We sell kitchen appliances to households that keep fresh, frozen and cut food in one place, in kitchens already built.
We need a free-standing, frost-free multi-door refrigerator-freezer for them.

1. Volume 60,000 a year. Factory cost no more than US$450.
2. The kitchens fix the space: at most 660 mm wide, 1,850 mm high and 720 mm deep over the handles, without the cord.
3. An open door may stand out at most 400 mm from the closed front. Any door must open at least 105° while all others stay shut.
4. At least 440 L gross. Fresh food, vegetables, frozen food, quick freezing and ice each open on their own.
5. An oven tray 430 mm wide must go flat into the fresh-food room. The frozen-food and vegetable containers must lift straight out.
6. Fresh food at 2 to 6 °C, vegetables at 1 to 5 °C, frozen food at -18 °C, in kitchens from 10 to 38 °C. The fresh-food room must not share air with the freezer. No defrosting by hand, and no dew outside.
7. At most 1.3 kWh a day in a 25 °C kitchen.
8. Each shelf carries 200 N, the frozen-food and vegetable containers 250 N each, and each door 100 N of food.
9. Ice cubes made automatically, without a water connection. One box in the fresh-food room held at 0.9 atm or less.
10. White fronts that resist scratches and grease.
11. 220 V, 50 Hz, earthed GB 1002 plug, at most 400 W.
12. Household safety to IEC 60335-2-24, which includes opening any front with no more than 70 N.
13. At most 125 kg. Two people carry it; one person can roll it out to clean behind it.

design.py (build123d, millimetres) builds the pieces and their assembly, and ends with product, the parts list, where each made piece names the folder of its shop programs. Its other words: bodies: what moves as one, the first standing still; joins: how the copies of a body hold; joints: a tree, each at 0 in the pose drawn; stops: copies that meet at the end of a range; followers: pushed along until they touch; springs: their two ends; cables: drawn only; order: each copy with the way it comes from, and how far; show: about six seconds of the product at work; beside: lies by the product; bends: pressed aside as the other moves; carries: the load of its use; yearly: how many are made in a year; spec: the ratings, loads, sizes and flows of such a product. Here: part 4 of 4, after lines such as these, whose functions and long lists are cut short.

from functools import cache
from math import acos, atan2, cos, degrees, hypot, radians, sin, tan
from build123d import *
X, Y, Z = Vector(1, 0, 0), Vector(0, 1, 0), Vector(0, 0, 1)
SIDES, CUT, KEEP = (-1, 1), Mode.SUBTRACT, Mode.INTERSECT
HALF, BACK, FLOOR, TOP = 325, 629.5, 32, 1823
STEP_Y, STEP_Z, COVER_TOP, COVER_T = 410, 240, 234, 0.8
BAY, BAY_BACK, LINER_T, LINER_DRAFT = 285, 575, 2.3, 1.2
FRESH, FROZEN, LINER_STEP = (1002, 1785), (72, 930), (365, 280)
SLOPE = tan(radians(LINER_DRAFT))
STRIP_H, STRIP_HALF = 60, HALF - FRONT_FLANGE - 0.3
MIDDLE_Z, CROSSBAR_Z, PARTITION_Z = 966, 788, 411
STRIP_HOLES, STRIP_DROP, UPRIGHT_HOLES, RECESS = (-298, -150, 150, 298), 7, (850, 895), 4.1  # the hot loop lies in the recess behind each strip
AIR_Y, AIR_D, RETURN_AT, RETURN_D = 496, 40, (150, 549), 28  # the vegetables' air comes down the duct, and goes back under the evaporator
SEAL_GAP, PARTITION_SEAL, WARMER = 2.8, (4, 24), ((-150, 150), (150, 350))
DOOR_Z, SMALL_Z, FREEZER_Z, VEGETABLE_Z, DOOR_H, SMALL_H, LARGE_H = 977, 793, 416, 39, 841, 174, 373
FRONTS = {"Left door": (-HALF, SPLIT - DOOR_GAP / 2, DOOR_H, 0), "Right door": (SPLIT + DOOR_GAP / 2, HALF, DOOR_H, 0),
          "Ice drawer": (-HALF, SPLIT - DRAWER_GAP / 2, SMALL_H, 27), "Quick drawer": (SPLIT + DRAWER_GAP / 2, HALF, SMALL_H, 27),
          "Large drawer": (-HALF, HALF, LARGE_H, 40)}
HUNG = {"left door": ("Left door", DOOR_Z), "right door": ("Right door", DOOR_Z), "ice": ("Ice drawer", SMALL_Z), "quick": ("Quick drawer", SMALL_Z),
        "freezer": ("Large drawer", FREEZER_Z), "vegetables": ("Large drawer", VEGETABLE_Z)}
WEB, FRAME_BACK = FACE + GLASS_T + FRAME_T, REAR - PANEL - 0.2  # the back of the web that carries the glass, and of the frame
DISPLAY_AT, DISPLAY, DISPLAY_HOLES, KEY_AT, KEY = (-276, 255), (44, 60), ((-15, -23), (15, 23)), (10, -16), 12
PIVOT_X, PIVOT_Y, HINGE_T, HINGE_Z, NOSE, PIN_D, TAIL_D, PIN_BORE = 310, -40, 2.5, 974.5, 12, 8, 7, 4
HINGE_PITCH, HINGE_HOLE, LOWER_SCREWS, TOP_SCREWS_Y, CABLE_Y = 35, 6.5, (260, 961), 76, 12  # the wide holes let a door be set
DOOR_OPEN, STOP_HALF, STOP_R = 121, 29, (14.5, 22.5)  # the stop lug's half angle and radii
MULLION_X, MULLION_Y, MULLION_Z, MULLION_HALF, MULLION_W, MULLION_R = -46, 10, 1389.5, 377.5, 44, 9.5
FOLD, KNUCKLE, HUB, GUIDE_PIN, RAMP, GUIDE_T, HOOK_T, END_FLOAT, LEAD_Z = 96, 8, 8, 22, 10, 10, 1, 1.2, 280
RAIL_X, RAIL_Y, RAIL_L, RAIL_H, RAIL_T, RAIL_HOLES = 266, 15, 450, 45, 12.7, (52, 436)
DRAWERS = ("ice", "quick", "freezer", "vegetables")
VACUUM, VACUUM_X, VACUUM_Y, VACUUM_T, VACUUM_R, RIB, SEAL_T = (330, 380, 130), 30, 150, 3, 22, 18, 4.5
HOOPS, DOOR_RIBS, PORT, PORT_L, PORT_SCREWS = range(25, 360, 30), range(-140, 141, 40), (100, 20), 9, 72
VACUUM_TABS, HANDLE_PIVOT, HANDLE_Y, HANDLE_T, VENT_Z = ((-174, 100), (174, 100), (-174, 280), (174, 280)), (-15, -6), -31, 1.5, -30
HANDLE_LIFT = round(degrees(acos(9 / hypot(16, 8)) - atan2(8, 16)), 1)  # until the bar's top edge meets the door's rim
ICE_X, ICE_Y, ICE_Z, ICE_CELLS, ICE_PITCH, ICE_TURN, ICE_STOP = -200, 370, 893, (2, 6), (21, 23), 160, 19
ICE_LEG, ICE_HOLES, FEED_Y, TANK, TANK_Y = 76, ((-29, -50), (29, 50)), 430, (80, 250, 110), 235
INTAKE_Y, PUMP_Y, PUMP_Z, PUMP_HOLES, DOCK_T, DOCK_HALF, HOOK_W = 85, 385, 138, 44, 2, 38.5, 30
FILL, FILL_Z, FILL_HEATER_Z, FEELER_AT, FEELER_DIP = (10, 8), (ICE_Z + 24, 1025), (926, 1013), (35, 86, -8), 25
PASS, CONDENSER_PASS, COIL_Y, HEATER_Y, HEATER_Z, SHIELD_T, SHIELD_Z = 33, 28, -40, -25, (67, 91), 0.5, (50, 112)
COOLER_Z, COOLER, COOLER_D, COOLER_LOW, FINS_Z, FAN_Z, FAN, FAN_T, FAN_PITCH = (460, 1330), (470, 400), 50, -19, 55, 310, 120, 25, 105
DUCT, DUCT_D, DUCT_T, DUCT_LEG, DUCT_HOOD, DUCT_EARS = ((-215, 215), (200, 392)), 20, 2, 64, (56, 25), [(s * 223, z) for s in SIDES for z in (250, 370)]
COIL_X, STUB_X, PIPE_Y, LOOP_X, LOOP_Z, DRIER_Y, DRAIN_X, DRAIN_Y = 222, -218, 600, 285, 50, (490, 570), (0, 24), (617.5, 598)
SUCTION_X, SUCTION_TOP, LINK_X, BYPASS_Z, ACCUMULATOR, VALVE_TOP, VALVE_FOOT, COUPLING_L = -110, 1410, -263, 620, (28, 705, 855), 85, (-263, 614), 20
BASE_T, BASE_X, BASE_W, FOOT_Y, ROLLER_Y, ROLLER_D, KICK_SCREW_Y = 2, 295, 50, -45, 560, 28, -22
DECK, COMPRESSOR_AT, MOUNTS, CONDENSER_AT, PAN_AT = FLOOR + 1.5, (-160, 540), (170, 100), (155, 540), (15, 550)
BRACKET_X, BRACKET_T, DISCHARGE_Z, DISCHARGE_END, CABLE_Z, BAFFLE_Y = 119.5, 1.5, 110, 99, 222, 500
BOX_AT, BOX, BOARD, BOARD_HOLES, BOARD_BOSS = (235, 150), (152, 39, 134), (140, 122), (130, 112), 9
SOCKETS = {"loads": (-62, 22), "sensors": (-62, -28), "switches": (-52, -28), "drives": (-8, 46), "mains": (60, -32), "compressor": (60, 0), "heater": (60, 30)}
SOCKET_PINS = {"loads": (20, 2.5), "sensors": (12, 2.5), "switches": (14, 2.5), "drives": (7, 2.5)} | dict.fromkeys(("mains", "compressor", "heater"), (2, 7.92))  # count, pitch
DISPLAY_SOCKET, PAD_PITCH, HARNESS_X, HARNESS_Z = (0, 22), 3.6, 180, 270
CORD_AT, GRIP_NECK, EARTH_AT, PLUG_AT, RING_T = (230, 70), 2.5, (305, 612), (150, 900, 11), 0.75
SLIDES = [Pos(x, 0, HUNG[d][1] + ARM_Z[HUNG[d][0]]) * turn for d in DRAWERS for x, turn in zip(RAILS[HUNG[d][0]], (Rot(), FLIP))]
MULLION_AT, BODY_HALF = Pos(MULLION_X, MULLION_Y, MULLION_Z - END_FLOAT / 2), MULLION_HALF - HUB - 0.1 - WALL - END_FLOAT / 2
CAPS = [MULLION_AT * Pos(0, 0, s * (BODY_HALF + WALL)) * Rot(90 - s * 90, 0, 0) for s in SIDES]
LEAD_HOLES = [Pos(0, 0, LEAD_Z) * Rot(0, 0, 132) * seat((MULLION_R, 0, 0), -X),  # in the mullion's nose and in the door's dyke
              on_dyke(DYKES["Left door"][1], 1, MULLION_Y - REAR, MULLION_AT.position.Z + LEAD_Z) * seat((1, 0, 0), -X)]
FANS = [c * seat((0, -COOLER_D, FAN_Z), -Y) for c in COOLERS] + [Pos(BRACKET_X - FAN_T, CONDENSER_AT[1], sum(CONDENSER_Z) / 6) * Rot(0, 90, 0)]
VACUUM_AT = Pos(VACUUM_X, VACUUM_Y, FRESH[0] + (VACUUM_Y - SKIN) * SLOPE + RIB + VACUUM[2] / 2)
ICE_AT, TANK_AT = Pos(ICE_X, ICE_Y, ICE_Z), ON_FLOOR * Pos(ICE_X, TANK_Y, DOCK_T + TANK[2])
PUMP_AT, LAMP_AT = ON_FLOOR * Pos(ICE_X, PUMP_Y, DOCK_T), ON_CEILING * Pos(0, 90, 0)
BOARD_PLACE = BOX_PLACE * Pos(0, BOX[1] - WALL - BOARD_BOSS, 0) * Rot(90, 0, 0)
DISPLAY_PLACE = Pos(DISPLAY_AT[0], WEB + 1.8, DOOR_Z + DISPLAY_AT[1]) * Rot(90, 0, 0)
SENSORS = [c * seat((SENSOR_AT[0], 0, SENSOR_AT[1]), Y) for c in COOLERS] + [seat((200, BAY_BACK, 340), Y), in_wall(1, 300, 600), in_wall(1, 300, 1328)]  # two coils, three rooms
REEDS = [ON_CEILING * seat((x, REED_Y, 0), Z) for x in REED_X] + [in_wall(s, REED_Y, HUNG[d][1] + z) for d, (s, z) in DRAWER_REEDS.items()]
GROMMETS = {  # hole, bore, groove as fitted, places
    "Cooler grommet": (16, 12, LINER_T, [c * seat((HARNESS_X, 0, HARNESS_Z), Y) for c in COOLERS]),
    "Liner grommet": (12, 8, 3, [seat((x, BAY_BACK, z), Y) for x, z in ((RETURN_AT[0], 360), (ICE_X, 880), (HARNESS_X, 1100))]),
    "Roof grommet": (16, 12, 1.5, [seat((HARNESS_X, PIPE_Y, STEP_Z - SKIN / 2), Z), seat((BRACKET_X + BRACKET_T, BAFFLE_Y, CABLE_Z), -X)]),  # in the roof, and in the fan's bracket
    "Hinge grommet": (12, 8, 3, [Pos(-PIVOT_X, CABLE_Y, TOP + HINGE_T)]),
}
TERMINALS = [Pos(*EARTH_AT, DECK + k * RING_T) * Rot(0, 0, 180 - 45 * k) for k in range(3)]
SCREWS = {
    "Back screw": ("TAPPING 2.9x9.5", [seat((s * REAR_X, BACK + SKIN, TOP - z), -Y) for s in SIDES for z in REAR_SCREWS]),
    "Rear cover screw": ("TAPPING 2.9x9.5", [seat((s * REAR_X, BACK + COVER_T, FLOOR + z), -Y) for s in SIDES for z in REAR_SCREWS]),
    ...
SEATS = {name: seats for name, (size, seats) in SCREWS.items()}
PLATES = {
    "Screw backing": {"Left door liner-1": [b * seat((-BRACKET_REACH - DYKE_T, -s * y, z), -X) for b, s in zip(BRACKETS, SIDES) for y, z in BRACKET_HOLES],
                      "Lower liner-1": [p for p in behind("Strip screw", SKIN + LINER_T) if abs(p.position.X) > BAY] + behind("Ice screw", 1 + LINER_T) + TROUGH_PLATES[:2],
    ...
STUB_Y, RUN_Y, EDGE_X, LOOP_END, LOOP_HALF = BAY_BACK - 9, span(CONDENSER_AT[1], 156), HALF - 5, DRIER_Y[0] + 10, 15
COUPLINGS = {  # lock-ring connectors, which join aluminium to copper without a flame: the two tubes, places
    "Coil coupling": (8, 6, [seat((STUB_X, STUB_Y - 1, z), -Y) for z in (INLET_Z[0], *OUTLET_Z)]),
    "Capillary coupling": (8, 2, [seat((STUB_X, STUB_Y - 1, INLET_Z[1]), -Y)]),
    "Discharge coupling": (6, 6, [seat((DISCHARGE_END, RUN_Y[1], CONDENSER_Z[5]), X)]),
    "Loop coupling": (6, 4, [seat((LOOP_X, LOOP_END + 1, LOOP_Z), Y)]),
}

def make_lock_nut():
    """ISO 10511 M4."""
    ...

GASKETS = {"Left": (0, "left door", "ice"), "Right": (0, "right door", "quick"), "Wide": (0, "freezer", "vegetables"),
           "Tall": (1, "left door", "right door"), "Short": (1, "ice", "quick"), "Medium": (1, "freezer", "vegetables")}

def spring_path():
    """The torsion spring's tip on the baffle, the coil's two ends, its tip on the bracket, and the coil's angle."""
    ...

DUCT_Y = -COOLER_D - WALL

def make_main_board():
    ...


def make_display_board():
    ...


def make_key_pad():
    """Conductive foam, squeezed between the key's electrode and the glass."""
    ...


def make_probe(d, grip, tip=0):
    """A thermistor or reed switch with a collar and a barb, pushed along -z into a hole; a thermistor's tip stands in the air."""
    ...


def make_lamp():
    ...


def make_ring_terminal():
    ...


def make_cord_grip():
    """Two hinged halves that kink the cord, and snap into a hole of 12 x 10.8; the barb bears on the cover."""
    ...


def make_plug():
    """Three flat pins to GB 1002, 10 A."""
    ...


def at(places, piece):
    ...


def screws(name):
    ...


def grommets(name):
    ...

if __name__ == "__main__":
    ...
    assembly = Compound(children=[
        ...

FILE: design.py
        BOARD_PLACE * make_main_board(),  # Main board-1
        DISPLAY_PLACE * make_display_board(),  # Display board-1

        DISPLAY_PLACE * make_key_pad(),  # Key pad-1
        *at(SENSORS, make_probe(6, LINER_T, 16)),  # Thermistor
        *at(REEDS, make_probe(8, LINER_T)),  # Door switch
        LAMP_AT * make_lamp(),  # Lamp-1
        *at(TERMINALS, make_ring_terminal()),  # Earth terminal
        Pos(*EARTH_AT, DECK + 3 * RING_T) * make_lock_nut(),  # Earth nut-1
        *grommets("Cooler grommet"),  # Cooler grommet
        *grommets("Liner grommet"),  # Liner grommet
        *grommets("Roof grommet"),  # Roof grommet
        *grommets("Hinge grommet"),  # Hinge grommet
        Pos(CORD_AT[0], BACK + GRIP_NECK, CORD_AT[1]) * Rot(-90, 0, 0) * make_cord_grip(),  # Cord grip-1
        Pos(*PLUG_AT) * make_plug(),  # Plug-1
        *screws("Back screw"),  # Back screw
        *screws("Rear cover screw"),  # Rear cover screw
        *screws("Strip screw"),  # Strip screw
        *screws("Upright screw"),  # Upright screw
        *screws("Kick screw"),  # Kick screw
        *screws("Bracket screw"),  # Bracket screw
        *screws("Guide screw"),  # Guide screw
        *screws("Lamp screw"),  # Lamp screw
        *screws("Drive screw"),  # Drive screw
        *screws("Ice screw"),  # Ice screw
        *screws("Board screw"),  # Board screw
        *screws("Display screw"),  # Display screw
        *screws("Slide screw"),  # Slide screw
        *screws("Duct screw"),  # Duct screw
        *screws("Trough screw"),  # Trough screw
        *screws("Hanger screw"),  # Hanger screw
        *screws("Condenser screw"),  # Condenser screw
        *screws("Valve screw"),  # Valve screw
        *screws("Divider screw"),  # Divider screw
        *screws("Front screw"),  # Front screw
        *screws("Crossbar screw"),  # Crossbar screw
        *screws("Cooler screw"),  # Cooler screw
        *screws("Fan screw"),  # Fan screw
        *screws("Vacuum screw"),  # Vacuum screw
        *screws("Box screw"),  # Box screw
        *screws("Base screw"),  # Base screw
        *screws("Foot screw"),  # Foot screw
        *screws("Pan screw"),  # Pan screw
        *screws("Earth screw"),  # Earth screw
        *screws("Mount screw"),  # Mount screw
        *screws("Hinge screw"),  # Hinge screw
        *screws("Pump screw"),  # Pump screw
        *screws("Port screw"),  # Port screw
        *screws("Slide bolt"),  # Slide bolt
    ])


def one(*names):
    return [name + "-1" for name in names]


def some(name, *numbers):
    return [f"{name}-{n}" for n in numbers]


def every(name, count=0):
    return some(name, *range(1, (count or len(SEATS[name])) + 1))


def put(copies, *moves):
    """A step of assembly; its moves lead from its place outward."""
    return {"put": [copies] if isinstance(copies, str) else copies, **({"path": list(moves)} if moves else {})}


def unit(name, steps, *moves):
    """What is built aside, and then put in."""
    return [{"group": name, "steps": steps}, put("@" + name, *moves)]


def by_way(places):
    """The copies whose places face the same way, with that way."""
    ways = {}
    for copy, place in places.items():
        ways.setdefault(tuple(round(v, 4) for v in Plane(place).z_dir), []).append(copy)
    return [(copies, Vector(way)) for way, copies in ways.items()]


def drive(name, *moves, only=None, spare=1):
    """Steps that drive the screws of that name, one step for each direction."""
    seats = {f"{name}-{n}": SEATS[name][n - 1] for n in only or range(1, len(SEATS[name]) + 1)}
    return [put(copies, way * (float(SCREWS[name][0].split("x")[1]) + spare), *moves) for copies, way in by_way(seats)]


def plates_on(host):
    return {f"{name}-{n}": place for name, hosts in PLATES.items() for n, (on, place) in enumerate([(on, p) for on in hosts for p in hosts[on]], 1) if on == host}


def lay(host, lift=50, *moves):
    """Steps that lay the screw plates on a piece."""
    return [put(copies, -way * lift, *moves) for copies, way in by_way(plates_on(host))]


def probes(zs):
    """The thermistors and door switches in a liner."""
    return {f"{name}-{n}": place for name, places in (("Thermistor", SENSORS), ("Door switch", REEDS)) for n, place in enumerate(places, 1) if zs[0] < place.position.Z < zs[1]}


def probe_steps(zs):
    return [put(copies, way * 18, OUT) for copies, way in by_way(probes(zs))]


def gasket_copies(front, what):
    """A front's two cross and two upright strips."""
    return [f"{kind} {what}-{2 * fronts.index(front) + k}" for kind, (way, *fronts) in GASKETS.items() if front in fronts for k in (1, 2)]


def front_copies(front):
    name = HUNG[front][0]
    return [f"{name} {part}-{2 if front == 'vegetables' else 1}" for part in ("frame", "glass", "liner", "foam")]


def front_steps(front, in_frame=(), on_liner=(), on_gasket=()):
    frame, glass, liner, foam = front_copies(front)
    sides = [step for strip, magnet, way in zip(gasket_copies(front, "gasket"), gasket_copies(front, "magnet"), (X, X, Z, Z))
             for step in unit(strip.lower(), [put(strip), put(magnet, way * 850)], Y * 30)]
    return [put(frame), *in_frame, put(glass, -Y * 20), put(foam, Y * 70), *unit(front + " liner", [put(liner), *on_liner], Y * 80),
            *unit(front + " gasket", [*sides, *on_gasket], Y * 90)]


def front_joins(front):
    frame, glass, liner, foam = front_copies(front)
    strips = gasket_copies(front, "gasket")  # the glass is bonded with an elastic polyurethane, which lets the frame grow beside it
    return [[glass, frame, "glue"], [foam, frame, "glue"], [liner, foam, "glue"], *[[s, liner, "snap"] for s in strips], *[[*pair, "press"] for pair in zip(gasket_copies(front, "magnet"), strips)], *[[a, b, "weld"] for a in strips[:2] for b in strips[2:]]]


def drawer_copies(n):
    """The numbers of a drawer's slides and screws, what it holds, its arms and their backings."""
    pair, four = (2 * n + 1, 2 * n + 2), range(4 * n + 1, 4 * n + 5)
    inside = [one("Ice bin"), one("Quick bin", "Freezing tray"), one("Freezer bin", "Upper tray"), ["Vegetable bin-1", "Upper tray-2"]][n]
    if n < 2:
        return pair, four, inside, some("Drawer arm", *pair), some("Arm backing", *pair)
    return pair, four, inside, [f"{side} drawer arm-{n - 1}" for side in ("Left", "Right")], some("Large arm backing", 2 * n - 3, 2 * n - 2)


def drawer_steps(n):
    front, (pair, four, inside, arms, backings) = DRAWERS[n], drawer_copies(n)
    rails = [step for k, arm, s in zip(pair, arms, SIDES)
             for step in unit(f"arm {k}", [put(arm), put([f"Drawer rail-{k}", f"Slide catch-{k}"], X * s * 20), put(some("Arm rivet", 2 * k - 1, 2 * k), -X * s * 20)], Y * 30)]
    steps = [*front_steps(front, on_liner=[put([*backings, f"Door magnet-{n + 3}"], -Y * 20)]), *[put(f"Grip bar-{n - 1}", Z * 60)] * (n > 1), *rails, *drive("Front screw", Z * 400, only=four)]
    return unit(front, steps + [put(copy, Z * 400) for copy in inside], -Y * 500)


def door_steps(n, more=(), in_frame=(), on_liner=()):
    front, side = list(HUNG)[n - 1], ("Left", "Right")[n - 1]
    lugs = [put(some("Lug", *range(6 * n - 5 + k, 6 * n + 1, 2)), X * s * 10, Y * 60) for k, s in ((0, 1), (1, -1))]
    bushes = [put([f"Door closer-{n}", f"Closer spindle-{n}"], Z * 22, Y * 60), put(f"Stop bush-{n}", -Z * 30), put(f"Top bush-{n}", Z * 30)]
    steps = front_steps(front, [*bushes, *in_frame], [*lugs, put(f"Door magnet-{n}", -Y * 60), *on_liner], [put(some("Gasket flap", 2 * n - 1, 2 * n), Y * 20)])
    steps += [put(every(side + " pocket", 3), Z * 14, Y * 120), *more,
              *unit(f"lower hinge {n}", [put(side + " lower hinge-1"), put(f"Hinge pin-{n}", Z * 20)], -Z * 30),
              *unit(f"top hinge {n}", [put(f"Top hinge-{n}"), put(f"Hinge pin-{n + 2}", -Z * 20)], Z * 30)]
    return unit(front, steps, *[-(X + Y * tan(radians(RAMP + 4))) * 7.3] * (n == 1), -Y * 200)  # the mullion's pin comes in behind its hook


def cooler_steps(n):
    pair, four = (2 * n - 1, 2 * n), range(4 * n - 3, 4 * n + 1)
    trough = unit("trough", [put("Drain trough-1"), put("Trough heater-1", -Z * 40)], OUT) if n == 1 else [put("Drain trough-2", OUT)]
    coil = [put(f"Evaporator fins-{n}"), put(some("Evaporator hanger", *pair), Y * 60), put(f"Evaporator coil-{n}", -Y * 60), *[put("Defrost heater-1", -Y * 35), put("Heat shield-1", -Z * 70)] * (n == 1)]
    cover = [put(f"Cooler cover-{n}"), put([f"Fan-{n}", f"Fan rotor-{n}"], Y * 60), *drive("Fan screw", only=pair), put(f"Air duct-{n}", -Y * 20), *drive("Duct screw", only=four)]
    cover = unit(f"cooler cover {n}", cover, Z * 6, OUT) if n == 1 else unit(f"cooler cover {n}", cover, OUT)
    if n == 1:  # it is tipped in under the crossbar
        cover[1]["turn"] = {"at": (0, BAY_BACK + DUCT_Y - DUCT_HOOD[0], COOLER_Z[0] + COOLER_LOW), "axis": X, "angle": 65}
    return [*trough, *drive("Trough screw", OUT, only=pair), put(some("Coil coupling", 1, 2) if n == 1 else ["Coil coupling-3", "Capillary coupling-1"], OUT),
            *unit(f"evaporator {n}", coil, OUT), *drive("Hanger screw", OUT, only=pair), *cover, *drive("Cooler screw", Z * 10, OUT, only=four)]


def slide_steps(numbers):
    return [put([f"Cabinet rail-{n}", f"Middle rail-{n}"], OUT) for n in numbers]


def hinge(name, on, point, axis, limits=None, **more):
    return {"name": name, "type": "hinge", "on": on, "moves": name, "at": point, "axis": axis, **({"range": limits} if limits else {}), **more}


def slide(name, on, point, axis, limits, **more):
    return {**hinge(name, on, point, axis, limits, **more), "type": "slide"}


def pulled(*halves):
    """Each drawer and its two middle rails, out by half of the drawer's way."""
    return {name: half for n, half in enumerate(halves) for name in (DRAWERS[n], f"rail {2 * n + 1}", f"rail {2 * n + 2}")}


def run(body, *corners):
    """The points of a cable with rounded corners, on one body."""
    corners, through = [Vector(p) for p in corners], []
    for a, b in zip(corners, corners[1:]):
        way, ease = (b - a).normalized(), min(8, (b - a).length / 3)
        through += [[body, a + way * ease * (a is not corners[0]), way], [body, b - way * ease * (b is not corners[-1]), way]]
    return through


def cable(d, finish, *corners, on="cabinet", then=()):
    return {"d": d, "finish": finish, "through": [*run(on, *corners), *then]}


def from_socket(name, pin):
    """From a pin of the main board, out through the box's notch, and up over the machines."""
    (u, v), (count, pitch) = SOCKETS[name], SOCKET_PINS[name]
    x, y, z = (BOARD_PLACE * Pos(u, v + pitch * (pin - (count + 1) / 2), 8)).position
    side, notch = BOX_AT[0] + (BOX[0] / 2 + 6) * (1 if u > 0 else -1), BOX_AT[1] + 0.3 * (z - BOX_AT[1])
    return [(x, y, z), (x, STEP_Y + 5, z), (side, STEP_Y + 5, notch), (side, 460, CABLE_Z)]


def leads(name, pair, *corners):
    """The two leads of a part, from a pair of a socket's pins."""
    return [cable(1.4, colour, *from_socket(name, pin), *[Vector(p) + Vector(s, s, s) * 0.9 for p in corners])
            for pin, s, colour in zip((2 * pair - 1, 2 * pair), SIDES, ("red rubber", "black rubber"))]


def riser(z, through=False):
    """Up the back wall to z, and through the liner."""
    return [(HARNESS_X, PIPE_Y, CABLE_Z), (HARNESS_X, PIPE_Y, z)] + [(HARNESS_X, STUB_Y, z)] * through


def across(x, z):
    """Up to z, and along the liner's back, in front of the pipes."""
    return riser(z) + [(at, PIPE_Y - 12, z) for at in (HARNESS_X, x)]


def to_probe(place, length):
    """To the back of a thermistor or switch, in the back wall, the ceiling or a side wall."""
    tip, way = (place * Pos(0, 0, -length)).position, -Plane(place).z_dir
    if way.Z > 0.9:
        return [*riser(ROOF_Z), (tip.X, 40, ROOF_Z + 8), tip]
    return [*across(tip.X + way.X * 8, tip.Z + 65), tip + way * 8, tip]


# Wiring
ROOF_Z, DISPLAY_Z, LEAD_AT = FRESH[1] + 14, DOOR_Z + DISPLAY_AT[1] + DISPLAY_SOCKET[1], [p.position for p in (LEAD_HOLES[1], MULLION_AT * LEAD_HOLES[0])]
TO_COOLERS, TO_VEGETABLES = [riser(z + HARNESS_Z, True) for z in COOLER_Z], across(RETURN_AT[0], 360) + [(*RETURN_AT, 360)]
TO_HEATERS, HEATER_ENDS = TO_COOLERS[0] + [(229, BAY_BACK - 2, 720), (229, BAY_BACK - 2, 580)], [(225, BAY_BACK + HEATER_Y, COOLER_Z[0] + z) for z in HEATER_Z]
THROUGH_BAFFLE, EARTHS = [(x, BAFFLE_Y, CABLE_Z) for x in (140, 107, -50)], [[(p * Pos(0, y, 2.15)).position for y in (17, 35)] for p in TERMINALS]

TO_INVERTER = [THROUGH_BAFFLE + [(x, 612, z) for x in (-50, COMPRESSOR_AT[0] + 30)] for z in (155, 140, 128)]
CABLES = [
    cable(6.8, "grey rubber", (PLUG_AT[0], PLUG_AT[1] - 40, PLUG_AT[2]), (PLUG_AT[0], 780, 4), (CORD_AT[0], 700, 4), *[(CORD_AT[0], y, CORD_AT[1]) for y in (670, 590)]),
    *[cable(2.4, colour, *from_socket("mains", pin), *[(CORD_AT[0], y, CORD_AT[1]) for y in (570, 590)]) for pin, colour in ((1, "brown rubber"), (2, "blue rubber"))],
    cable(2.4, "green rubber", *EARTHS[0], (CORD_AT[0], 590, CORD_AT[1])),
    cable(2.4, "green rubber", *EARTHS[1], (280, 587, CABLE_Z), *TO_HEATERS, (200, BAY_BACK + HEATER_Y + 4, COOLER_Z[0] + HEATER_Z[1])),
    cable(2.4, "green rubber", *EARTHS[2], (262, 605, CABLE_Z), *TO_INVERTER[2]),
    cable(6, "black rubber", *from_socket("compressor", 1.5), *TO_INVERTER[0]), *leads("drives", 2, *TO_INVERTER[1]),  # its supply and its speed
    *[cable(1.4, colour, *from_socket("heater", pin), *TO_HEATERS, (229, *end[1:]), end) for pin, colour, end in zip((1, 2), ("red rubber", "black rubber"), HEATER_ENDS)],
    *leads("heater", 1, *TO_HEATERS, *[(x, BAY_BACK - y, COOLER_Z[0] + z) for x, y, z in ((229, 2, 6), (229, 24, 6), (198, 24, 11))]),
    *[lead for n in (0, 1) for lead in leads("loads", n + 1, *TO_COOLERS[n], (FAN / 2, BAY_BACK - COOLER_D + FAN_T / 2, COOLER_Z[n] + FAN_Z))],
    *leads("loads", 3, *THROUGH_BAFFLE[:2], (107, BAFFLE_Y, FANS[2].position.Z + FAN / 2)),
    *leads("loads", 4, *riser(ROOF_Z), (80, 90, ROOF_Z), (LAMP_AT * Pos(80, 0, 0)).position),
    *leads("loads", 5, *TO_VEGETABLES, *[(19, AIR_Y, z) for z in (360, PARTITION_Z - 25)]),
    *leads("loads", 6, *riser(1100, True), *[(x, y, 1180) for x, y in ((HARNESS_X, STUB_Y), (ICE_X, STUB_Y), (ICE_X, PUMP_Y))], (PUMP_AT * Pos(0, 0, PUMP_Z + 12)).position),
    *leads("loads", 7, *riser(1100, True), (VACUUM_AT * Pos(PORT[0] + 30, VACUUM[1] + PORT_L + 18, PORT[1])).position),
    *leads("loads", 8, *THROUGH_BAFFLE, (-50, 440, 100), (-308, 440, 100), *[(x, PIPE_Y, VALVE_TOP - 10) for x in (-308, -LOOP_X - 14)]),
    *leads("loads", 9, *across(ICE_X, MIDDLE_Z), (ICE_X, FEED_Y + FILL[0] / 2 + 1, MIDDLE_Z)),
    *leads("loads", 10, *TO_VEGETABLES, *[(140, WARMER[1][1] + y, PARTITION_Z - STRIP_H / 2 - z) for y, z in ((100, 5), (0, 1))]),
    *[lead for name, pair, x in (("drives", 1, -12), ("sensors", 6, 0), ("switches", 7, 12))  # the ice maker's motor, thermistor and cam switch
      for lead in leads(name, pair, *across(ICE_X, 880), (ICE_X, STUB_Y, 880), (ICE_X + x, ICE_Y + ICE_LEG + 40, 880))],
    *[lead for name, places, length in (("sensors", SENSORS, 8), ("switches", REEDS, 16)) for n, place in enumerate(places, 1) for lead in leads(name, n, *to_probe(place, length))],
    *[cable(1.2, colour, *from_socket("drives", 5 - pad), *riser(ROOF_Z), *[(x, y, z) for y, z in ((CABLE_Y, ROOF_Z), (CABLE_Y, TOP + 6), (PIVOT_Y, TOP + 6), (PIVOT_Y, TOP - 6))],
            then=run("left door", (x, PIVOT_Y, 1790), (x, PIVOT_Y, 1770), *[(DISPLAY_AT[0] + pad * PAD_PITCH, y, DISPLAY_Z) for y in (PIVOT_Y, WEB + 1.8)]))
      for pad, x, colour in ((-2, -PIVOT_X - 1.2, "black rubber"), (-1, -PIVOT_X, "white rubber"), (0, 1.2 - PIVOT_X, "red rubber"))],  # the display's cores, through the hinge pin
    *[cable(1.2, colour, *[(DISPLAY_AT[0] + pad * PAD_PITCH, y, DISPLAY_Z) for y in (WEB + 1.8, PIVOT_Y)], *[(x, y, LEAD_AT[0].Z + s * 0.7) for x, y in ((-80, PIVOT_Y), (-80, MULLION_Y), (LEAD_AT[0].X, MULLION_Y))], on="left door",
            then=run("mullion", LEAD_AT[1] + Z * s * 0.7, *[(MULLION_AT * Pos(x, y, LEAD_Z + s * z)).position for x, y, z in ((0, 0, 0.7), (12, 2.5 - MULLION_R, 8))]))
      for pad, s, colour in zip((1, 2), SIDES, ("red rubber", "black rubber"))],  # the mullion's heater
]
OUT, BEHIND = -Y * 750, Y * 700
WHITE, PAINT, ZINC, CLEAR, GREY = "#f2f2f0 plastic", "#f2f2f0 paint", "zinc steel", "clear", "#c9cbcd plastic"
MADE = {
    ("steel DC01", PAINT): "Side panel, Top panel, Bottom panel, Middle strip, Front strip, Upright strip, Mullion face, Base rail, Hinge backing, Hinge brace, Flange backing, Side brace",
    ("galvanised steel DX51D", ZINC): "Back panel, Rear cover, Rail backing, Screw backing, Screw plate, Compressor base, Drawer arm, Left drawer arm, Right drawer arm, Arm backing, Large arm backing, Fan bracket",
    ("steel DC01", ZINC): "Top hinge",
    ("structural steel S355", "black paint"): "Left lower hinge, Right lower hinge",
    ("cold-heading steel C10C", ZINC): "Hinge pin",
    ("stainless steel 304", "stainless steel"): "Vacuum handle, Ice bracket, Intake pipe, Guide hook",
    ("stainless spring steel 301", "stainless steel"): "Mullion spring",
    ("HIPS", WHITE): "Upper liner, Lower liner, " + ", ".join(f"{name} liner" for name in FRONTS),
    ("foam", "#e6d9a8 plastic"): "Cabinet foam, Partition core, Mullion core, Crossbar core, Divider core, " + ", ".join(f"{name} foam" for name in FRONTS),  # rigid polyurethane of FOAM_DENSITY
    ("foam", GREY): "Vacuum seal",
    ("ABS", "#e4e3df plastic"): ", ".join(f"{name} frame" for name in FRONTS),
    ("ABS", WHITE): "Crossbar, Divider, Partition shell, Kick plate, Hinge cover, Lug, Partition lug, Mullion body, Mullion cap, Rail holder, Shelf trim, Vacuum box, Vacuum door, Vacuum tray, Drain trough, Carrying grip, Tank guide",
    ("zinc", "zinc"): "Stop bush",
    ("acetal (POM)", WHITE): "Top bush, Mullion guide, Lower mullion bracket, Upper mullion bracket",
    ("PP", WHITE): "Ice bin, Quick bin, Freezer bin, Vegetable bin, Ice tray, Water tank, Tank lid, Cooler cover, Air duct",
    ("PP-GF30", "dark grey plastic"): "Evaporation pan",
    ("ABS V0", "black plastic"): "Board box",
    ("PS", CLEAR): "Left pocket, Right pocket, Upper tray",
    ("TPE", "#8c8d8f plastic"): "Gasket flap, " + ", ".join(f"{kind} gasket" for kind in GASKETS),
    ("ABS", "chrome"): "Grip bar",
    ("aluminium 3003 brazing sheet", "aluminium"): "Evaporator fins, Condenser fins, Evaporator hanger, Condenser foot",
    ("aluminium 6063-T6", "aluminium"): "Evaporator coil, Condenser coil, Fill pipe",
    ("aluminium 5052-H32", "aluminium"): "Freezing tray, Heat shield",
    ("copper", "copper"): "Strip loop, Loop ferrule, Flange loop, Capillary, Bypass capillary, Link pipe, Suction pipe, Discharge pipe",
    ("FR4", "green"): "Main board, Display board",
}
SLIDE, FAN_UNIT = "self-closing telescopic ball slide 45 x 450, full extension, with end stops, 45 kg", "axial fan 120 x 120 x 25, 12 V 2 W"
ICE_DRIVE, CLOSER_UNIT = "reversing ice tray gear drive 12 V 2 W with cam switch, thermistor and bin feeler", "door closer cartridge 14 x 64, spring and cam, 1.5 N m, with a spindle knurled to 4.2 for a 4 mm hole"
COMPRESSOR = "hermetic R600a compressor 220 V 120 W with inverter, speed input, overload cut-out and rubber mounts"


def bought(name, material, finish, grams=None, thread=None):
    return {"bought": name, "material": material, "finish": finish, **({"grams": grams} if grams else {}),
            **({"threads": [{"male": male, "d": d, "pitch": pitch, "from": a, "to": b} for male, d, pitch, a, b in thread]} if thread else {})}


PIECES = {name: {"folder": name.lower().replace(" ", "_"), "material": material, "finish": finish} for (material, finish), names in MADE.items() for name in names.split(", ")}
PIECES |= {name: PIECES[name] | {"set": True} for name in ("Hinge pin", "Lug", "Partition lug")}
PIECES |= {name: PIECES[name] | {"flexible": True} for name in ("Gasket flap", "Heat shield")}
PIECES |= {name: {"bought": size} for name, (size, seats) in SCREWS.items()}
PIECES |= {name: bought(f"rubber grommet for a {hole} mm hole, {hole} x {inside}, {panel - panel % 0.5:g} mm panel", "rubber EPDM", "black rubber") | {"flexible": True} for name, (hole, inside, panel, places) in GROMMETS.items()}
PIECES |= {f"{name} glass": bought("toughened glass 3.2 mm, back-painted white, cut to size", "glass", "#f8f8f8 plastic") for name in FRONTS}
PIECES |= {f"{kind} magnet": bought(f"flexible magnet strip 8.8 x 2.5, two poles, {0.155 if kind in ('Wide', 'Medium') else 0.2} T, cut to length", "rubber", "black rubber") for kind in GASKETS}  # weaker on the large drawers, so that they open easily
PIECES |= {f"{where} vacuum panel": bought("vacuum insulation panel 10 mm, glass fibre core", "glass fibre", "aluminium", grams) for where, grams in (("Side", 890), ("Back", 830), ("Top", 720))}
PIECES |= {f"{where} drain hose": bought("preformed drain hose 18 x 14, EPDM", "rubber EPDM", "black rubber") for where in ("Lower", "Upper")}
PIECES |= {name: bought(f"lock-ring tube connector {a} to {b} mm, with sealant and heat-shrink sleeve", "aluminium", "aluminium", 5) for name, (a, b, places) in COUPLINGS.items()}
PIECES |= {
    "Slide nut": {"bought": "ISO4035 M4"}, "Earth nut": {"bought": "ISO10511 M4"},
    "Roller axle": {"bought": "RIVET 6x51.2"}, "Handle rivet": {"bought": "RIVET 4x6.2"}, "Arm rivet": {"bought": "RIVET 4x2.7"},
    "Slide screw": bought("low-head tapping screw 4.2 x 32, head 8 x 1.8", "steel", ZINC, 3, [(True, 4.2, -1.4, (0, 0, 0), (0, 0, -32))]),
    "Slide bolt": bought("low-head machine screw M4 x 40, head 8 x 1.8", "steel", ZINC, 4, [(True, 4, 0.7, (0, 0, 0), (0, 0, -40))]),
    **{name: bought("flange-head tapping screw 4.2 x 13, head 12", "steel", ZINC, 3, [(True, 4.2, -1.4, (0, 0, 0), (0, 0, -13))]) for name in ("Front screw", "Crossbar screw")},
    "Fan screw": bought("self-tapping fan screw 5 x 13", "steel", ZINC, 2, [(True, 5, -1.8, (0, 0, 0), (0, 0, -13))]),
    "Guide pin": bought("grooved pin 6 x 22, ISO 8740", "stainless steel", "stainless steel", 4),
    "Door magnet": bought("block magnet 25 x 15 x 5, NdFeB, magnetised along its length", "NdFeB", "nickel", 14),
    "Weld nut": bought("hexagon weld nut M10, DIN 929", "steel", ZINC, 10, [(False, 10, 1.5, (0, 0, 0), (0, 0, 8))]),
    "Levelling foot": bought("levelling foot M10 x 23, base 40, 150 kg", "steel and PA6", "black plastic", 35, [(True, 10, 1.5, (0, 0, 14), (0, 0, 37))]),  # turns from -1 to 7 mm; stands as set
    "Roller": bought("nylon appliance roller 28 x 45, bore 6", "PA6", "black plastic"),
    "Cabinet rail": bought(SLIDE, "steel", ZINC, 241), "Middle rail": bought(SLIDE, "steel", ZINC, 228), "Slide catch": bought(SLIDE, "acetal", "black plastic") | {"flexible": True},
    "Drawer rail": bought(SLIDE, "steel", ZINC, 183),
    "Shelf": bought("toughened glass shelf 538 x 380 x 4", "glass", CLEAR),
    "Fan": bought(FAN_UNIT, "PBT", "black plastic", 100), "Fan rotor": bought(FAN_UNIT, "PBT", "dark grey plastic", 70),
    "Compressor": bought(COMPRESSOR, "steel", "black paint", 6400), "Compressor mount": bought(COMPRESSOR, "rubber", "black rubber", 12, [(False, 6, 1, (0, 0, 0), (0, 0, 10))]),
    "Drier": bought("copper filter drier 19 x 80, for 4 mm tube", "copper", "copper", 30), "Accumulator": bought("copper suction accumulator 28 x 150, for 6 mm tube", "copper", "copper", 110),
    "Refrigerant valve": bought("three-way refrigerant solenoid valve 12 V 3 W, 4 mm in, two 2 mm out, with bracket", "stainless steel", "stainless steel", 120),
    "Defrost heater": bought("sheathed hairpin defrost heater 220 V 150 W with earth lead, thermostat and thermal fuse", "stainless steel", "stainless steel", 110),
    "Trough heater": bought("self-adhesive foil heater 400 x 42, 220 V 10 W, double insulated, with thermal fuse", "aluminium and PVC", "aluminium", 15),
    "Mullion heater": bought("self-adhesive foil heater 715 x 38, 12 V 4 W", "aluminium and PVC", "aluminium", 20),
    "Vegetable heater": bought("self-adhesive foil heater 300 x 200, 12 V 2 W", "aluminium and PVC", "aluminium", 35),
    "Fill heater": bought("self-adhesive foil heater for a 10 mm pipe, 12 V 2 W", "aluminium and PVC", "aluminium", 4),
    "Partition seal": bought("self-adhesive closed-cell sealing tape 24 x 4", "foam", GREY, 10) | {"flexible": True}, "Key pad": bought("conductive foam pad 12 x 12 x 4.5, self-adhesive", "foam", GREY, 0.2),
    "Door closer": bought(CLOSER_UNIT, "zinc", "zinc", 45), "Closer spindle": bought(CLOSER_UNIT, "steel", ZINC, 4),
    "Air flap": bought("motorised air damper 40 mm with spring return, 12 V 1 W", "ABS", WHITE, 60),
    "Ice drive": bought(ICE_DRIVE, "ABS", WHITE, 130), "Ice drive shaft": bought(ICE_DRIVE, "acetal", WHITE, 3), "Ice feeler": bought(ICE_DRIVE, "acetal", WHITE, 4),
    "Water pump": bought("self-priming drinking water pump 12 V 3 W with filter and anti-siphon valve", "PP", WHITE, 70),
    "Feed hose": bought("silicone hose 8 x 5, food grade", "silicone", WHITE),
    "Vacuum pump": bought("diaphragm vacuum pump 12 V 3 W, with intake filter, check valve and pressure switch for 0.85 to 0.88 atm", "ABS", "black plastic", 70),
    "Vent plug": bought("push-in rubber bumper 10 x 9", "rubber", "black rubber"),
    "Thermistor": bought("NTC thermistor probe 5 kOhm, 6 mm, push-in", "ABS", WHITE, 3), "Door switch": bought("reed switch 12 V, 8 mm, push-in", "ABS", WHITE, 4),
    "Lamp": bought("LED lamp bar 12 V 3 W", "PC", WHITE, 40),
    "Earth terminal": bought("crimp ring terminal M4, 0.5-1.5 mm2", "copper", "tin", 1),
    "Cord grip": bought("strain relief bushing, hole 12 x 10.8, round cord 6.8", "PA6", "black plastic", 1.4),
    "Plug": bought("mains plug GB 1002, earthed, 10 A 250 V, with cord 3 x 0.75 mm2", "PVC", GREY, 60),
}

BODIES = {"cabinet": one("Bottom panel")} | {front: front_copies(front) + gasket_copies(front, "gasket") + gasket_copies(front, "magnet") for front in HUNG}
BODIES["left door"] += one("Stop bush", "Top bush", "Lower mullion bracket", "Upper mullion bracket", "Display board", "Key pad", "Door closer") + every("Lug", 6) + every("Left pocket", 3) + every("Bracket screw") + every("Display screw")
BODIES["left door"] += [*plates_on("Left door liner-1"), "Door magnet-1", *some("Gasket flap", 1, 2)]
BODIES["right door"] += ["Stop bush-2", "Top bush-2", "Door magnet-2", "Door closer-2"] + some("Gasket flap", 3, 4) + some("Lug", *range(7, 13)) + every("Right pocket", 3)
for n, front in enumerate(DRAWERS):
    pair, four, inside, arms, backings = drawer_copies(n)
    BODIES[front] += [*inside, *arms, *backings, f"Door magnet-{n + 3}", *[f"Grip bar-{n - 1}"] * (n > 1), *some("Drawer rail", *pair), *some("Slide catch", *pair), *some("Arm rivet", *four), *some("Front screw", *four)]
BODIES |= {"mullion": one("Mullion body", "Mullion core", "Mullion heater", "Mullion face", "Guide pin", "Mullion spring") + every("Mullion cap", 2),
           "ice tray": one("Ice tray", "Ice drive shaft"), "ice feeler": one("Ice feeler"),
           "vacuum drawer": one("Vacuum door", "Vacuum tray") + every("Handle rivet", 2), "vacuum handle": one("Vacuum handle", "Vent plug"),
           **{f"rail {n}": [f"Middle rail-{n}"] for n in range(1, 9)}, **{f"fan {n}": [f"Fan rotor-{n}"] for n in (1, 2, 3)}, **{f"roller {n}": [f"Roller-{n}"] for n in (1, 2)}}

SHELL = [
    *unit("bottom", [put("Bottom panel-1"), *lay("Bottom panel-1"), put("Roof grommet-1", Z * 30)]),
    *[step for n in (1, 2) for step in unit(f"base rail {n}", [put(f"Base rail-{n}"), put(f"Weld nut-{n}", -Z * 30)], -Z * 30)],
    *unit("hot loop", [put("Strip loop-1"), put("Loop ferrule-1", Z * 20), put("Flange loop-1", Z * 20, -X * 20)], Z * 18, -Y * 92, Z * 300), put("Side brace-1", -X * 40), put("Side brace-2", X * 40),
    *[step for n, s in zip((1, 2), SIDES) for step in unit(f"side {n}", [put(f"Side panel-{n}"), put(some("Flange backing", n, n + 2), -Y * 20, -X * s * 30)], X * s * 40)],
    *unit("top", [put("Top panel-1"), put(some("Hinge backing", 3, 4), -Z * 40)], Z * 50),
    *[step for n, s in zip((1, 2), SIDES) for step in unit(f"brace {n}", [put(f"Hinge backing-{n}"), put(f"Hinge brace-{n}", Y * 20)], -X * s * 10, BEHIND)], put("Middle strip-1", -Y * 20),
    put(some("Side vacuum panel", 1, 3), X * 15, BEHIND), put(some("Side vacuum panel", 2, 4), -X * 15, BEHIND), put("Top vacuum panel-1", -Z * 20, BEHIND),
    *unit("lower liner", [put("Lower liner-1"), put(some("Rail backing", 1, 3, 5), -X * 50), put(some("Rail backing", 2, 4, 6), X * 50), put("Rail backing-7", Z * 50),
                           put(every("Partition lug", 2), OUT), *lay("Lower liner-1"), put(one("Cooler grommet") + every("Liner grommet", 2), OUT), *probe_steps(FROZEN),
                           *unit("partition", [put("Partition shell-1"), put("Partition core-1", Z * 40), put("Partition shell-2", Z * 40), put("Air flap-1", Z * 70),
                                               put("Vegetable heater-1", -Z * 20), put("Partition seal-1", Y * 600)], OUT),
                           *unit("crossbar", [put("Crossbar-1"), put("Crossbar core-1", X * 600)], -Y * 50), *drive("Crossbar screw")], Y * 8, Z * 240, BEHIND),
    *unit("upper liner", [put("Upper liner-1"), *lay("Upper liner-1"), put("Cooler grommet-2", OUT), put("Liner grommet-3", Y * 30), *probe_steps(FRESH)], BEHIND),
    *unit("fill pipe", [put("Fill pipe-1"), put("Fill heater-1", -Z * 110)], Z * 120, OUT), put("Drier-1", Y * 250),
    *unit("pipes", [put("Refrigerant valve-1"), put("Capillary-1", Z * 12, -Y * 30), put("Bypass capillary-1", Z * 12, Y * 30), put("Suction pipe-1", -Y * 30),
                     put("Accumulator-1", -Z * 15, -Y * 60), put("Link pipe-1", -X * 20)], Y * 250),
    put(one("Lower drain hose", "Upper drain hose"), Y * 250),
    *unit("back", [put("Back panel-1"), put(every("Back vacuum panel", 2), -Y * 20), put(every("Carrying grip", 2), Y * 30)], Y * 40), *drive("Back screw"),
    {"put": ["Cabinet foam-1"], "in_place": "poured"},
    put(every("Levelling foot", 2), -Z * 40), put(every("Roller", 2), -Z * 40), put("Roller axle-1", -X * 60), put("Roller axle-2", -X * 60, -Z * 40),
]

LOWER_ROOMS = [
    *cooler_steps(1), put(every("Rail holder", 6), OUT), *slide_steps((1, 4, 5, 6, 7, 8)), *drive("Slide screw", OUT, spare=14),
    *unit("ice maker", [put("Ice bracket-1"), put("Ice tray-1", Y * 4, -Z * 40), put(one("Ice drive", "Ice drive shaft", "Ice feeler"), Y * 20, -Z * 60), *drive("Drive screw", -Z * 40)], -Z * 6, OUT),
    *drive("Ice screw", -Z * 60, OUT), *unit("divider", [put("Divider-1"), put("Divider core-1", -Z * 120)], (Y - Z * SLOPE) * (RECESS + 0.1), X * 80, OUT), *drive("Divider screw", -Z * 200, OUT),
    *slide_steps((2, 3)), *drive("Slide bolt", OUT, spare=14), put(every("Slide nut", 2), X * 20, OUT),
    put(every("Front strip", 2), -Y * 20), put("Upright strip-1", -Y * 20), *drive("Strip screw"), *drive("Upright screw"),
]
UPPER_ROOM = [
    *cooler_steps(2), put(one("Lamp", "Mullion guide"), -Z * 10, OUT), put("Guide hook-1", OUT), *drive("Lamp screw", OUT), *drive("Guide screw", OUT),
    *unit("vacuum box", [put("Vacuum box-1"), put("Vacuum seal-1", -Y * 20), put("Vacuum pump-1", Y * 20), *drive("Port screw")], OUT), *drive("Vacuum screw", Z * 165, OUT),
    *unit("vacuum drawer", [put("Vacuum door-1"), put("Vacuum tray-1", Y * 20)], OUT), *unit("handle", [put("Vacuum handle-1"), put("Vent plug-1", Y * 60)], -Z * 12, OUT),
    put("Handle rivet-1", -X * 20, OUT), put("Handle rivet-2", X * 20, OUT),
    put("Tank guide-1", OUT), put("Water pump-1", Z * 25, OUT), *drive("Pump screw", Z * 15, OUT), {"put": ["Feed hose-1"], "in_place": "threaded"},
    *unit("tank", [put("Water tank-1"), put("Tank lid-1", Z * 20), put("Intake pipe-1", Plane(TANK_AT).z_dir * 130)], -Plane(TANK_AT).y_dir * 30, OUT),
    *[step for n in (1, 2, 3) for step in unit(f"shelf {n}", [put(f"Shelf-{n}"), put(f"Shelf trim-{2 * n - 1}", -Y * 20), put(f"Shelf trim-{2 * n}", Y * 20)], OUT)],
]
MACHINE_ROOM = [
    *unit("board box", [put("Board box-1"), put("Main board-1", -Y * 50), *drive("Board screw", -Y * 40)], Y * 250), *drive("Box screw", Y * 250),
    put("Loop coupling-1", Y * 250),
    *unit("cooling unit", [put("Compressor base-1"), put("Evaporation pan-1", Z * 30), *drive("Pan screw", Z * 50), put(["Compressor-1", *every("Compressor mount", 4)], Z * 30), *drive("Mount screw"),
                           *unit("fan", [put("Fan bracket-1"), put("Roof grommet-2", X * 20), put(["Fan-3", "Fan rotor-3"], -X * 30), *drive("Fan screw", only=(5, 6))], Z * 30), *drive("Foot screw", Z * 210),
                           put("Discharge pipe-1", X * 12, Y * 30), put("Discharge coupling-1", X * 10, Y * 30),
                           *unit("condenser", [put("Condenser fins-1"), put("Condenser foot-2", Y * 20), put("Condenser coil-1", -X * 40, Z * 200), put("Condenser foot-1", -X * 60)], X * 30, Z * 200),
                           *drive("Condenser screw", Z * 200)], Y * 250),
    *drive("Base screw"), *drive("Valve screw", Y * 60), *drive("Earth screw"), *[put(copy, Z * 20, Y * 60) for copy in every("Earth terminal", 3) + one("Earth nut")],
    *unit("rear cover", [put("Rear cover-1"), put("Cord grip-1", Y * 20)], Y * 20), *drive("Rear cover screw"), put("Plug-1", Z * 60),
]
MULLION = unit("mullion", [put("Mullion body-1"), put("Mullion heater-1", Z * 760), put("Mullion core-1", Z * 760), put("Mullion face-1", -Y * 20),
                           put("Mullion cap-1", -Z * 40), put("Mullion cap-2", Z * 40), put(one("Guide pin", "Mullion spring"), Z * 20),
                           put("Lower mullion bracket-1", -Z * 50), put("Upper mullion bracket-1", Z * 50)], X * 4, Y * 80) + drive("Bracket screw", Y * 60)
DOORS = [
    put("Kick plate-1", Z * 6, -Y * 80), *drive("Kick screw"),
    *door_steps(1, MULLION, [put("Display board-1", -Y * 20), *drive("Display screw", -Y * 20), put("Key pad-1", -Y * 20)], lay("Left door liner-1", 2, -Y * 40)),
    *door_steps(2),
    *drive("Hinge screw", only=(1, 2, 3, 4, 5, 6, 8, 9, 11, 12)), put("Hinge grommet-1", Z * 20), put(every("Hinge cover", 2), Z * 20), *drive("Hinge screw", only=(7, 10)),
    *[step for n in range(4) for step in drawer_steps(n)],
]

product = {
    "name": "Six-door refrigerator-freezer", "yearly": 60000, "pieces": PIECES, "bodies": BODIES,
    "joins": [
        *[[f"Side panel-{n}", other, "weld"] for n in (1, 2) for other in ("Top panel-1", "Bottom panel-1", f"Hinge backing-{n}")],  # spot welds
        *[[a, b, "weld"] for n in (1, 2) for a, b in ((f"Hinge backing-{n}", "Middle strip-1"), (f"Hinge brace-{n}", f"Hinge backing-{n}"), (f"Hinge backing-{n + 2}", "Top panel-1"), (f"Base rail-{n}", "Bottom panel-1"), (f"Weld nut-{n}", f"Base rail-{n}"))],
        *[[f"Side brace-{n}", other, "weld"] for n in (1, 2) for other in (f"Base rail-{n}", f"Side panel-{n}", "Bottom panel-1")],
        *[["Cabinet foam-1", copy, "glue"] for copy in one("Upper liner", "Lower liner", "Back panel", "Top panel", "Bottom panel") + every("Side panel", 2) + every("Carrying grip", 2)],
        *[[a, b, "glue"] for a, b in zip(every("Side vacuum panel", 4) + one("Top vacuum panel") + every("Back vacuum panel", 2), 2 * every("Side panel", 2) + one("Top panel", "Back panel", "Back panel"))],
        *[[copy, "Lower liner-1", "glue"] for copy in every("Rail backing", 7)], *[[copy, "Partition core-1", "glue"] for copy in every("Partition shell", 2)],
        *[join for front in HUNG for join in front_joins(front)], *[[f"Grip bar-{n}", f"Large drawer frame-{n}", "glue"] for n in (1, 2)],
        *[[f"{bush} bush-{n}", f"{side} door frame-1", "press"] for bush in ("Stop", "Top") for n, side in ((1, "Left"), (2, "Right"))],
        *[[lug, liner, "stake"] for lug, liner in zip(every("Lug", 12) + every("Partition lug", 2), 6 * one("Left door liner") + 6 * one("Right door liner") + 2 * one("Lower liner"))],
        *[[f"Flange backing-{n}", f"Side panel-{2 - n % 2}", "weld"] for n in range(1, 5)],
        *[[f"Door magnet-{n}", front_copies(front)[2], "glue"] for n, front in enumerate(HUNG, 1)], *[[f"Gasket flap-{n}", f"Tall gasket-{(n + 3) // 2}", "weld"] for n in range(1, 5)],
        *[[f"{side} pocket-{n}", f"Lug-{first + 2 * n - k}", "rests"] for side, first in (("Left", 0), ("Right", 6)) for n in (1, 2, 3) for k in (0, 1)],
        *[[f"Hinge pin-{n + 1}", copy, "stake"] for n, copy in enumerate(one("Left lower hinge", "Right lower hinge") + every("Top hinge", 2))],
        *[[copy, "Mullion body-1", "glue"] for copy in one("Mullion face", "Mullion heater") + every("Mullion cap", 2)], ["Guide pin-1", "Mullion cap-2", "press"],
        *[[f"Closer spindle-{n}", f"Hinge pin-{n}", "press"] for n in (1, 2)],
        *[[*one(a, b), "glue"] for a, b in (("Crossbar core", "Crossbar"), ("Divider core", "Divider"), ("Partition seal", "Partition shell"), ("Vegetable heater", "Partition shell"), ("Key pad", "Display board"),
                                            ("Fill heater", "Fill pipe"), ("Fill heater", "Cabinet foam"), ("Trough heater", "Drain trough"))],
        *[[drawer_copies(n)[2][0], copy, "rests"] for n in range(4) for copy in drawer_copies(n)[3]], *[[*drawer_copies(n)[2][::-1], "rests"] for n in (1, 2, 3)],
        *[[copy, "Upper liner-1", "rests"] for copy in every("Shelf trim", 6)], *[[f"Shelf trim-{n}", f"Shelf-{(n + 1) // 2}", "glue"] for n in range(1, 7)],
        ["Vacuum seal-1", "Vacuum box-1", "glue"], ["Vacuum tray-1", "Vacuum door-1", "weld"], ["Vent plug-1", "Vacuum handle-1", "snap"],
        ["Water tank-1", "Tank guide-1", "rests"], ["Tank lid-1", "Water tank-1", "snap"], ["Intake pipe-1", "Tank lid-1", "press"], *[["Feed hose-1", copy, "press"] for copy in one("Water pump", "Fill pipe")],
        *[[f"Drain trough-{n}", hose + " drain hose-1", "press"] for n, hose in ((1, "Lower"), (2, "Upper"))],
        *[[copy, liner, "snap"] for zs, liner in ((FROZEN, "Lower liner-1"), (FRESH, "Upper liner-1")) for copy in probes(zs)], ["Cord grip-1", "Rear cover-1", "snap"],
        *[[grommet, panel, "snap"] for grommet, panel in zip(every("Cooler grommet", 2) + every("Liner grommet", 3) + every("Roof grommet", 2) + one("Hinge grommet", "Hinge grommet"),
                                                             one("Lower liner", "Upper liner", "Lower liner", "Lower liner", "Upper liner", "Bottom panel", "Fan bracket", "Top panel", "Top hinge"))],
        ["Defrost heater-1", "Evaporator fins-1", "press"], ["Heat shield-1", "Evaporator fins-1", "clamp"], ["Air flap-1", "Partition shell-2", "glue"],
        *[[f"Evaporator coil-{n}", copy, "braze"] for n in (1, 2) for copy in (f"Evaporator fins-{n}", *some("Evaporator hanger", 2 * n - 1, 2 * n))],
        *[["Condenser coil-1", copy, "braze"] for copy in one("Condenser fins") + every("Condenser foot", 2)],
        *[[*one(a, b), "solder"] for a, b in (("Compressor", "Discharge pipe"), ("Strip loop", "Loop ferrule"), ("Flange loop", "Loop ferrule"), ("Flange loop", "Drier"),
                                              ("Drier", "Refrigerant valve"), ("Refrigerant valve", "Capillary"), ("Refrigerant valve", "Bypass capillary"),
                                              ("Bypass capillary", "Link pipe"), ("Accumulator", "Suction pipe"), ("Suction pipe", "Compressor"))],  # brazed with a torch
        *[[copy, "Suction pipe-1", "solder"] for copy in one("Capillary", "Bypass capillary")],
        *[[coupling, tube, "crimp"] for coupling, *tubes in (one("Coil coupling", "Evaporator coil", "Link pipe"), ("Coil coupling-2", *one("Evaporator coil", "Accumulator")), ("Coil coupling-3", "Evaporator coil-2", "Link pipe-1"),
                                                             (*one("Capillary coupling", "Capillary"), "Evaporator coil-2"), one("Discharge coupling", "Discharge pipe", "Condenser coil"),
                                                             one("Loop coupling", "Condenser coil", "Strip loop")) for tube in tubes],
    ],
    "joints": [
        hinge("left door", "cabinet", (-PIVOT_X, PIVOT_Y, DOOR_Z), -Z, (0, DOOR_OPEN)), hinge("right door", "cabinet", (PIVOT_X, PIVOT_Y, DOOR_Z), Z, (0, DOOR_OPEN)),
        hinge("mullion", "left door", (MULLION_X, MULLION_Y, MULLION_Z), Z, (0, FOLD)),
        *[slide(f"rail {n + 1}", "cabinet", (p * Pos(RAIL_T / 2, RAIL_Y, 0)).position, -Y, (0, RAIL_L / 2), after={DRAWERS[n // 2]: RAIL_L / 2}) for n, p in enumerate(SLIDES)],
        *[slide(d, f"rail {2 * n + 1}", (SLIDES[2 * n] * Pos(RAIL_T / 2, RAIL_Y, 0)).position, -Y, (0, RAIL_L / 2)) for n, d in enumerate(DRAWERS)],  # it rides on both middle rails, and a lever frees it
        slide("vacuum drawer", "cabinet", VACUUM_AT.position, (0, -1, -SLOPE), (0, 350), comes_out=True, after={"left door": DOOR_OPEN, "right door": DOOR_OPEN, "vacuum handle": HANDLE_LIFT}),
        hinge("vacuum handle", "vacuum drawer", VACUUM_AT.position + Vector(0, *HANDLE_PIVOT), -X, (0, HANDLE_LIFT), holds_by="hand"),
        hinge("ice tray", "cabinet", ICE_AT.position, Y, (0, ICE_TURN), holds_by=one("Ice drive", "Ice drive shaft")),  # the drive's end twists 25 degrees further
        hinge("ice feeler", "cabinet", (ICE_AT * Pos(FEELER_AT)).position, X, (0, FEELER_DIP), holds_by=one("Ice drive", "Ice feeler")),
        *[hinge(f"fan {n + 1}", "cabinet", f.position, Plane(f).z_dir) for n, f in enumerate(FANS)],
        *[hinge(f"roller {n}", "cabinet", (s * BASE_X, ROLLER_Y, ROLLER_D / 2), X) for n, s in zip((1, 2), SIDES)],
    ],
    "stops": [
        *[{"joint": f"{side.lower()} door", "at": DOOR_OPEN, "between": [f"Stop bush-{n}", f"{side} lower hinge-1"]} for n, side in ((1, "Left"), (2, "Right"))],
        {"joint": "mullion", "at": FOLD, "between": one("Mullion cap", "Lower mullion bracket")}, {"joint": "vacuum handle", "at": HANDLE_LIFT, "between": one("Vacuum handle", "Vacuum door")},
        {"joint": "ice tray", "at": ICE_TURN, "between": one("Ice tray", "Ice bracket")},
    ],
    "followers": [{"joint": "mullion", "between": one("Guide pin", "Mullion guide"), "toward": 1}],
    "bends": [[copy, "Upper liner-1"] for copy in some("Tall gasket", 1, 4)],  # the strips by the hinges wipe over the liner's flange
    "springs": [{"copy": "Mullion spring-1", "from": ["mullion", CAPS[1].position + spring_path()[0]], "to": ["left door", CAPS[1].position + spring_path()[3]]}],
    "order": SHELL + LOWER_ROOMS + UPPER_ROOM + MACHINE_ROOM + DOORS,
    "beside": ["Plug-1"], "cables": CABLES,
    "carries": [{"on": [f"Shelf-{n}"], "newtons": 200} for n in (1, 2, 3)] + [{"on": [copy], "newtons": 250} for copy in one("Freezer bin", "Vegetable bin")],
    "show": [{"move": {"left door": 110, "right door": 110}, "seconds": 1.5}, {"light": True, "seconds": 0.5},
             {"move": pulled(100, 70, 150, 225) | {"fan 2": 720}, "seconds": 2}, {"move": pulled(0, 0, 0, 0) | {"left door": 0, "right door": 0}, "seconds": 2}],
    "spec": {"size": [650, 699, 1833], "volts": 220, "watts": 320,  # the size is without the cord
             "hot": {"Defrost heater-1": 130, "Trough heater-1": 50, "Mullion heater-1": 35, "Vegetable heater-1": 30, "Fill heater-1": 30},
             "loads": [{"joint": door, "newtons": 100} for door in list(HUNG)[:2]] + [{"in": "Water tank-1", "bar": 0.01}], "flows": [
        {"of": "water", "bar": 0.2, "in": (TANK_AT * Pos(0, INTAKE_Y, 8 - TANK[2])).position, "out": (ICE_X, FEED_Y, ICE_Z + 30), "bore": 2.5},
        {"of": "refrigerant", "bar": 8, "in": (-45, RUN_Y[1], DISCHARGE_Z), "out": (SUCTION_X, 455, 150), "bore": 0.7}]},
}
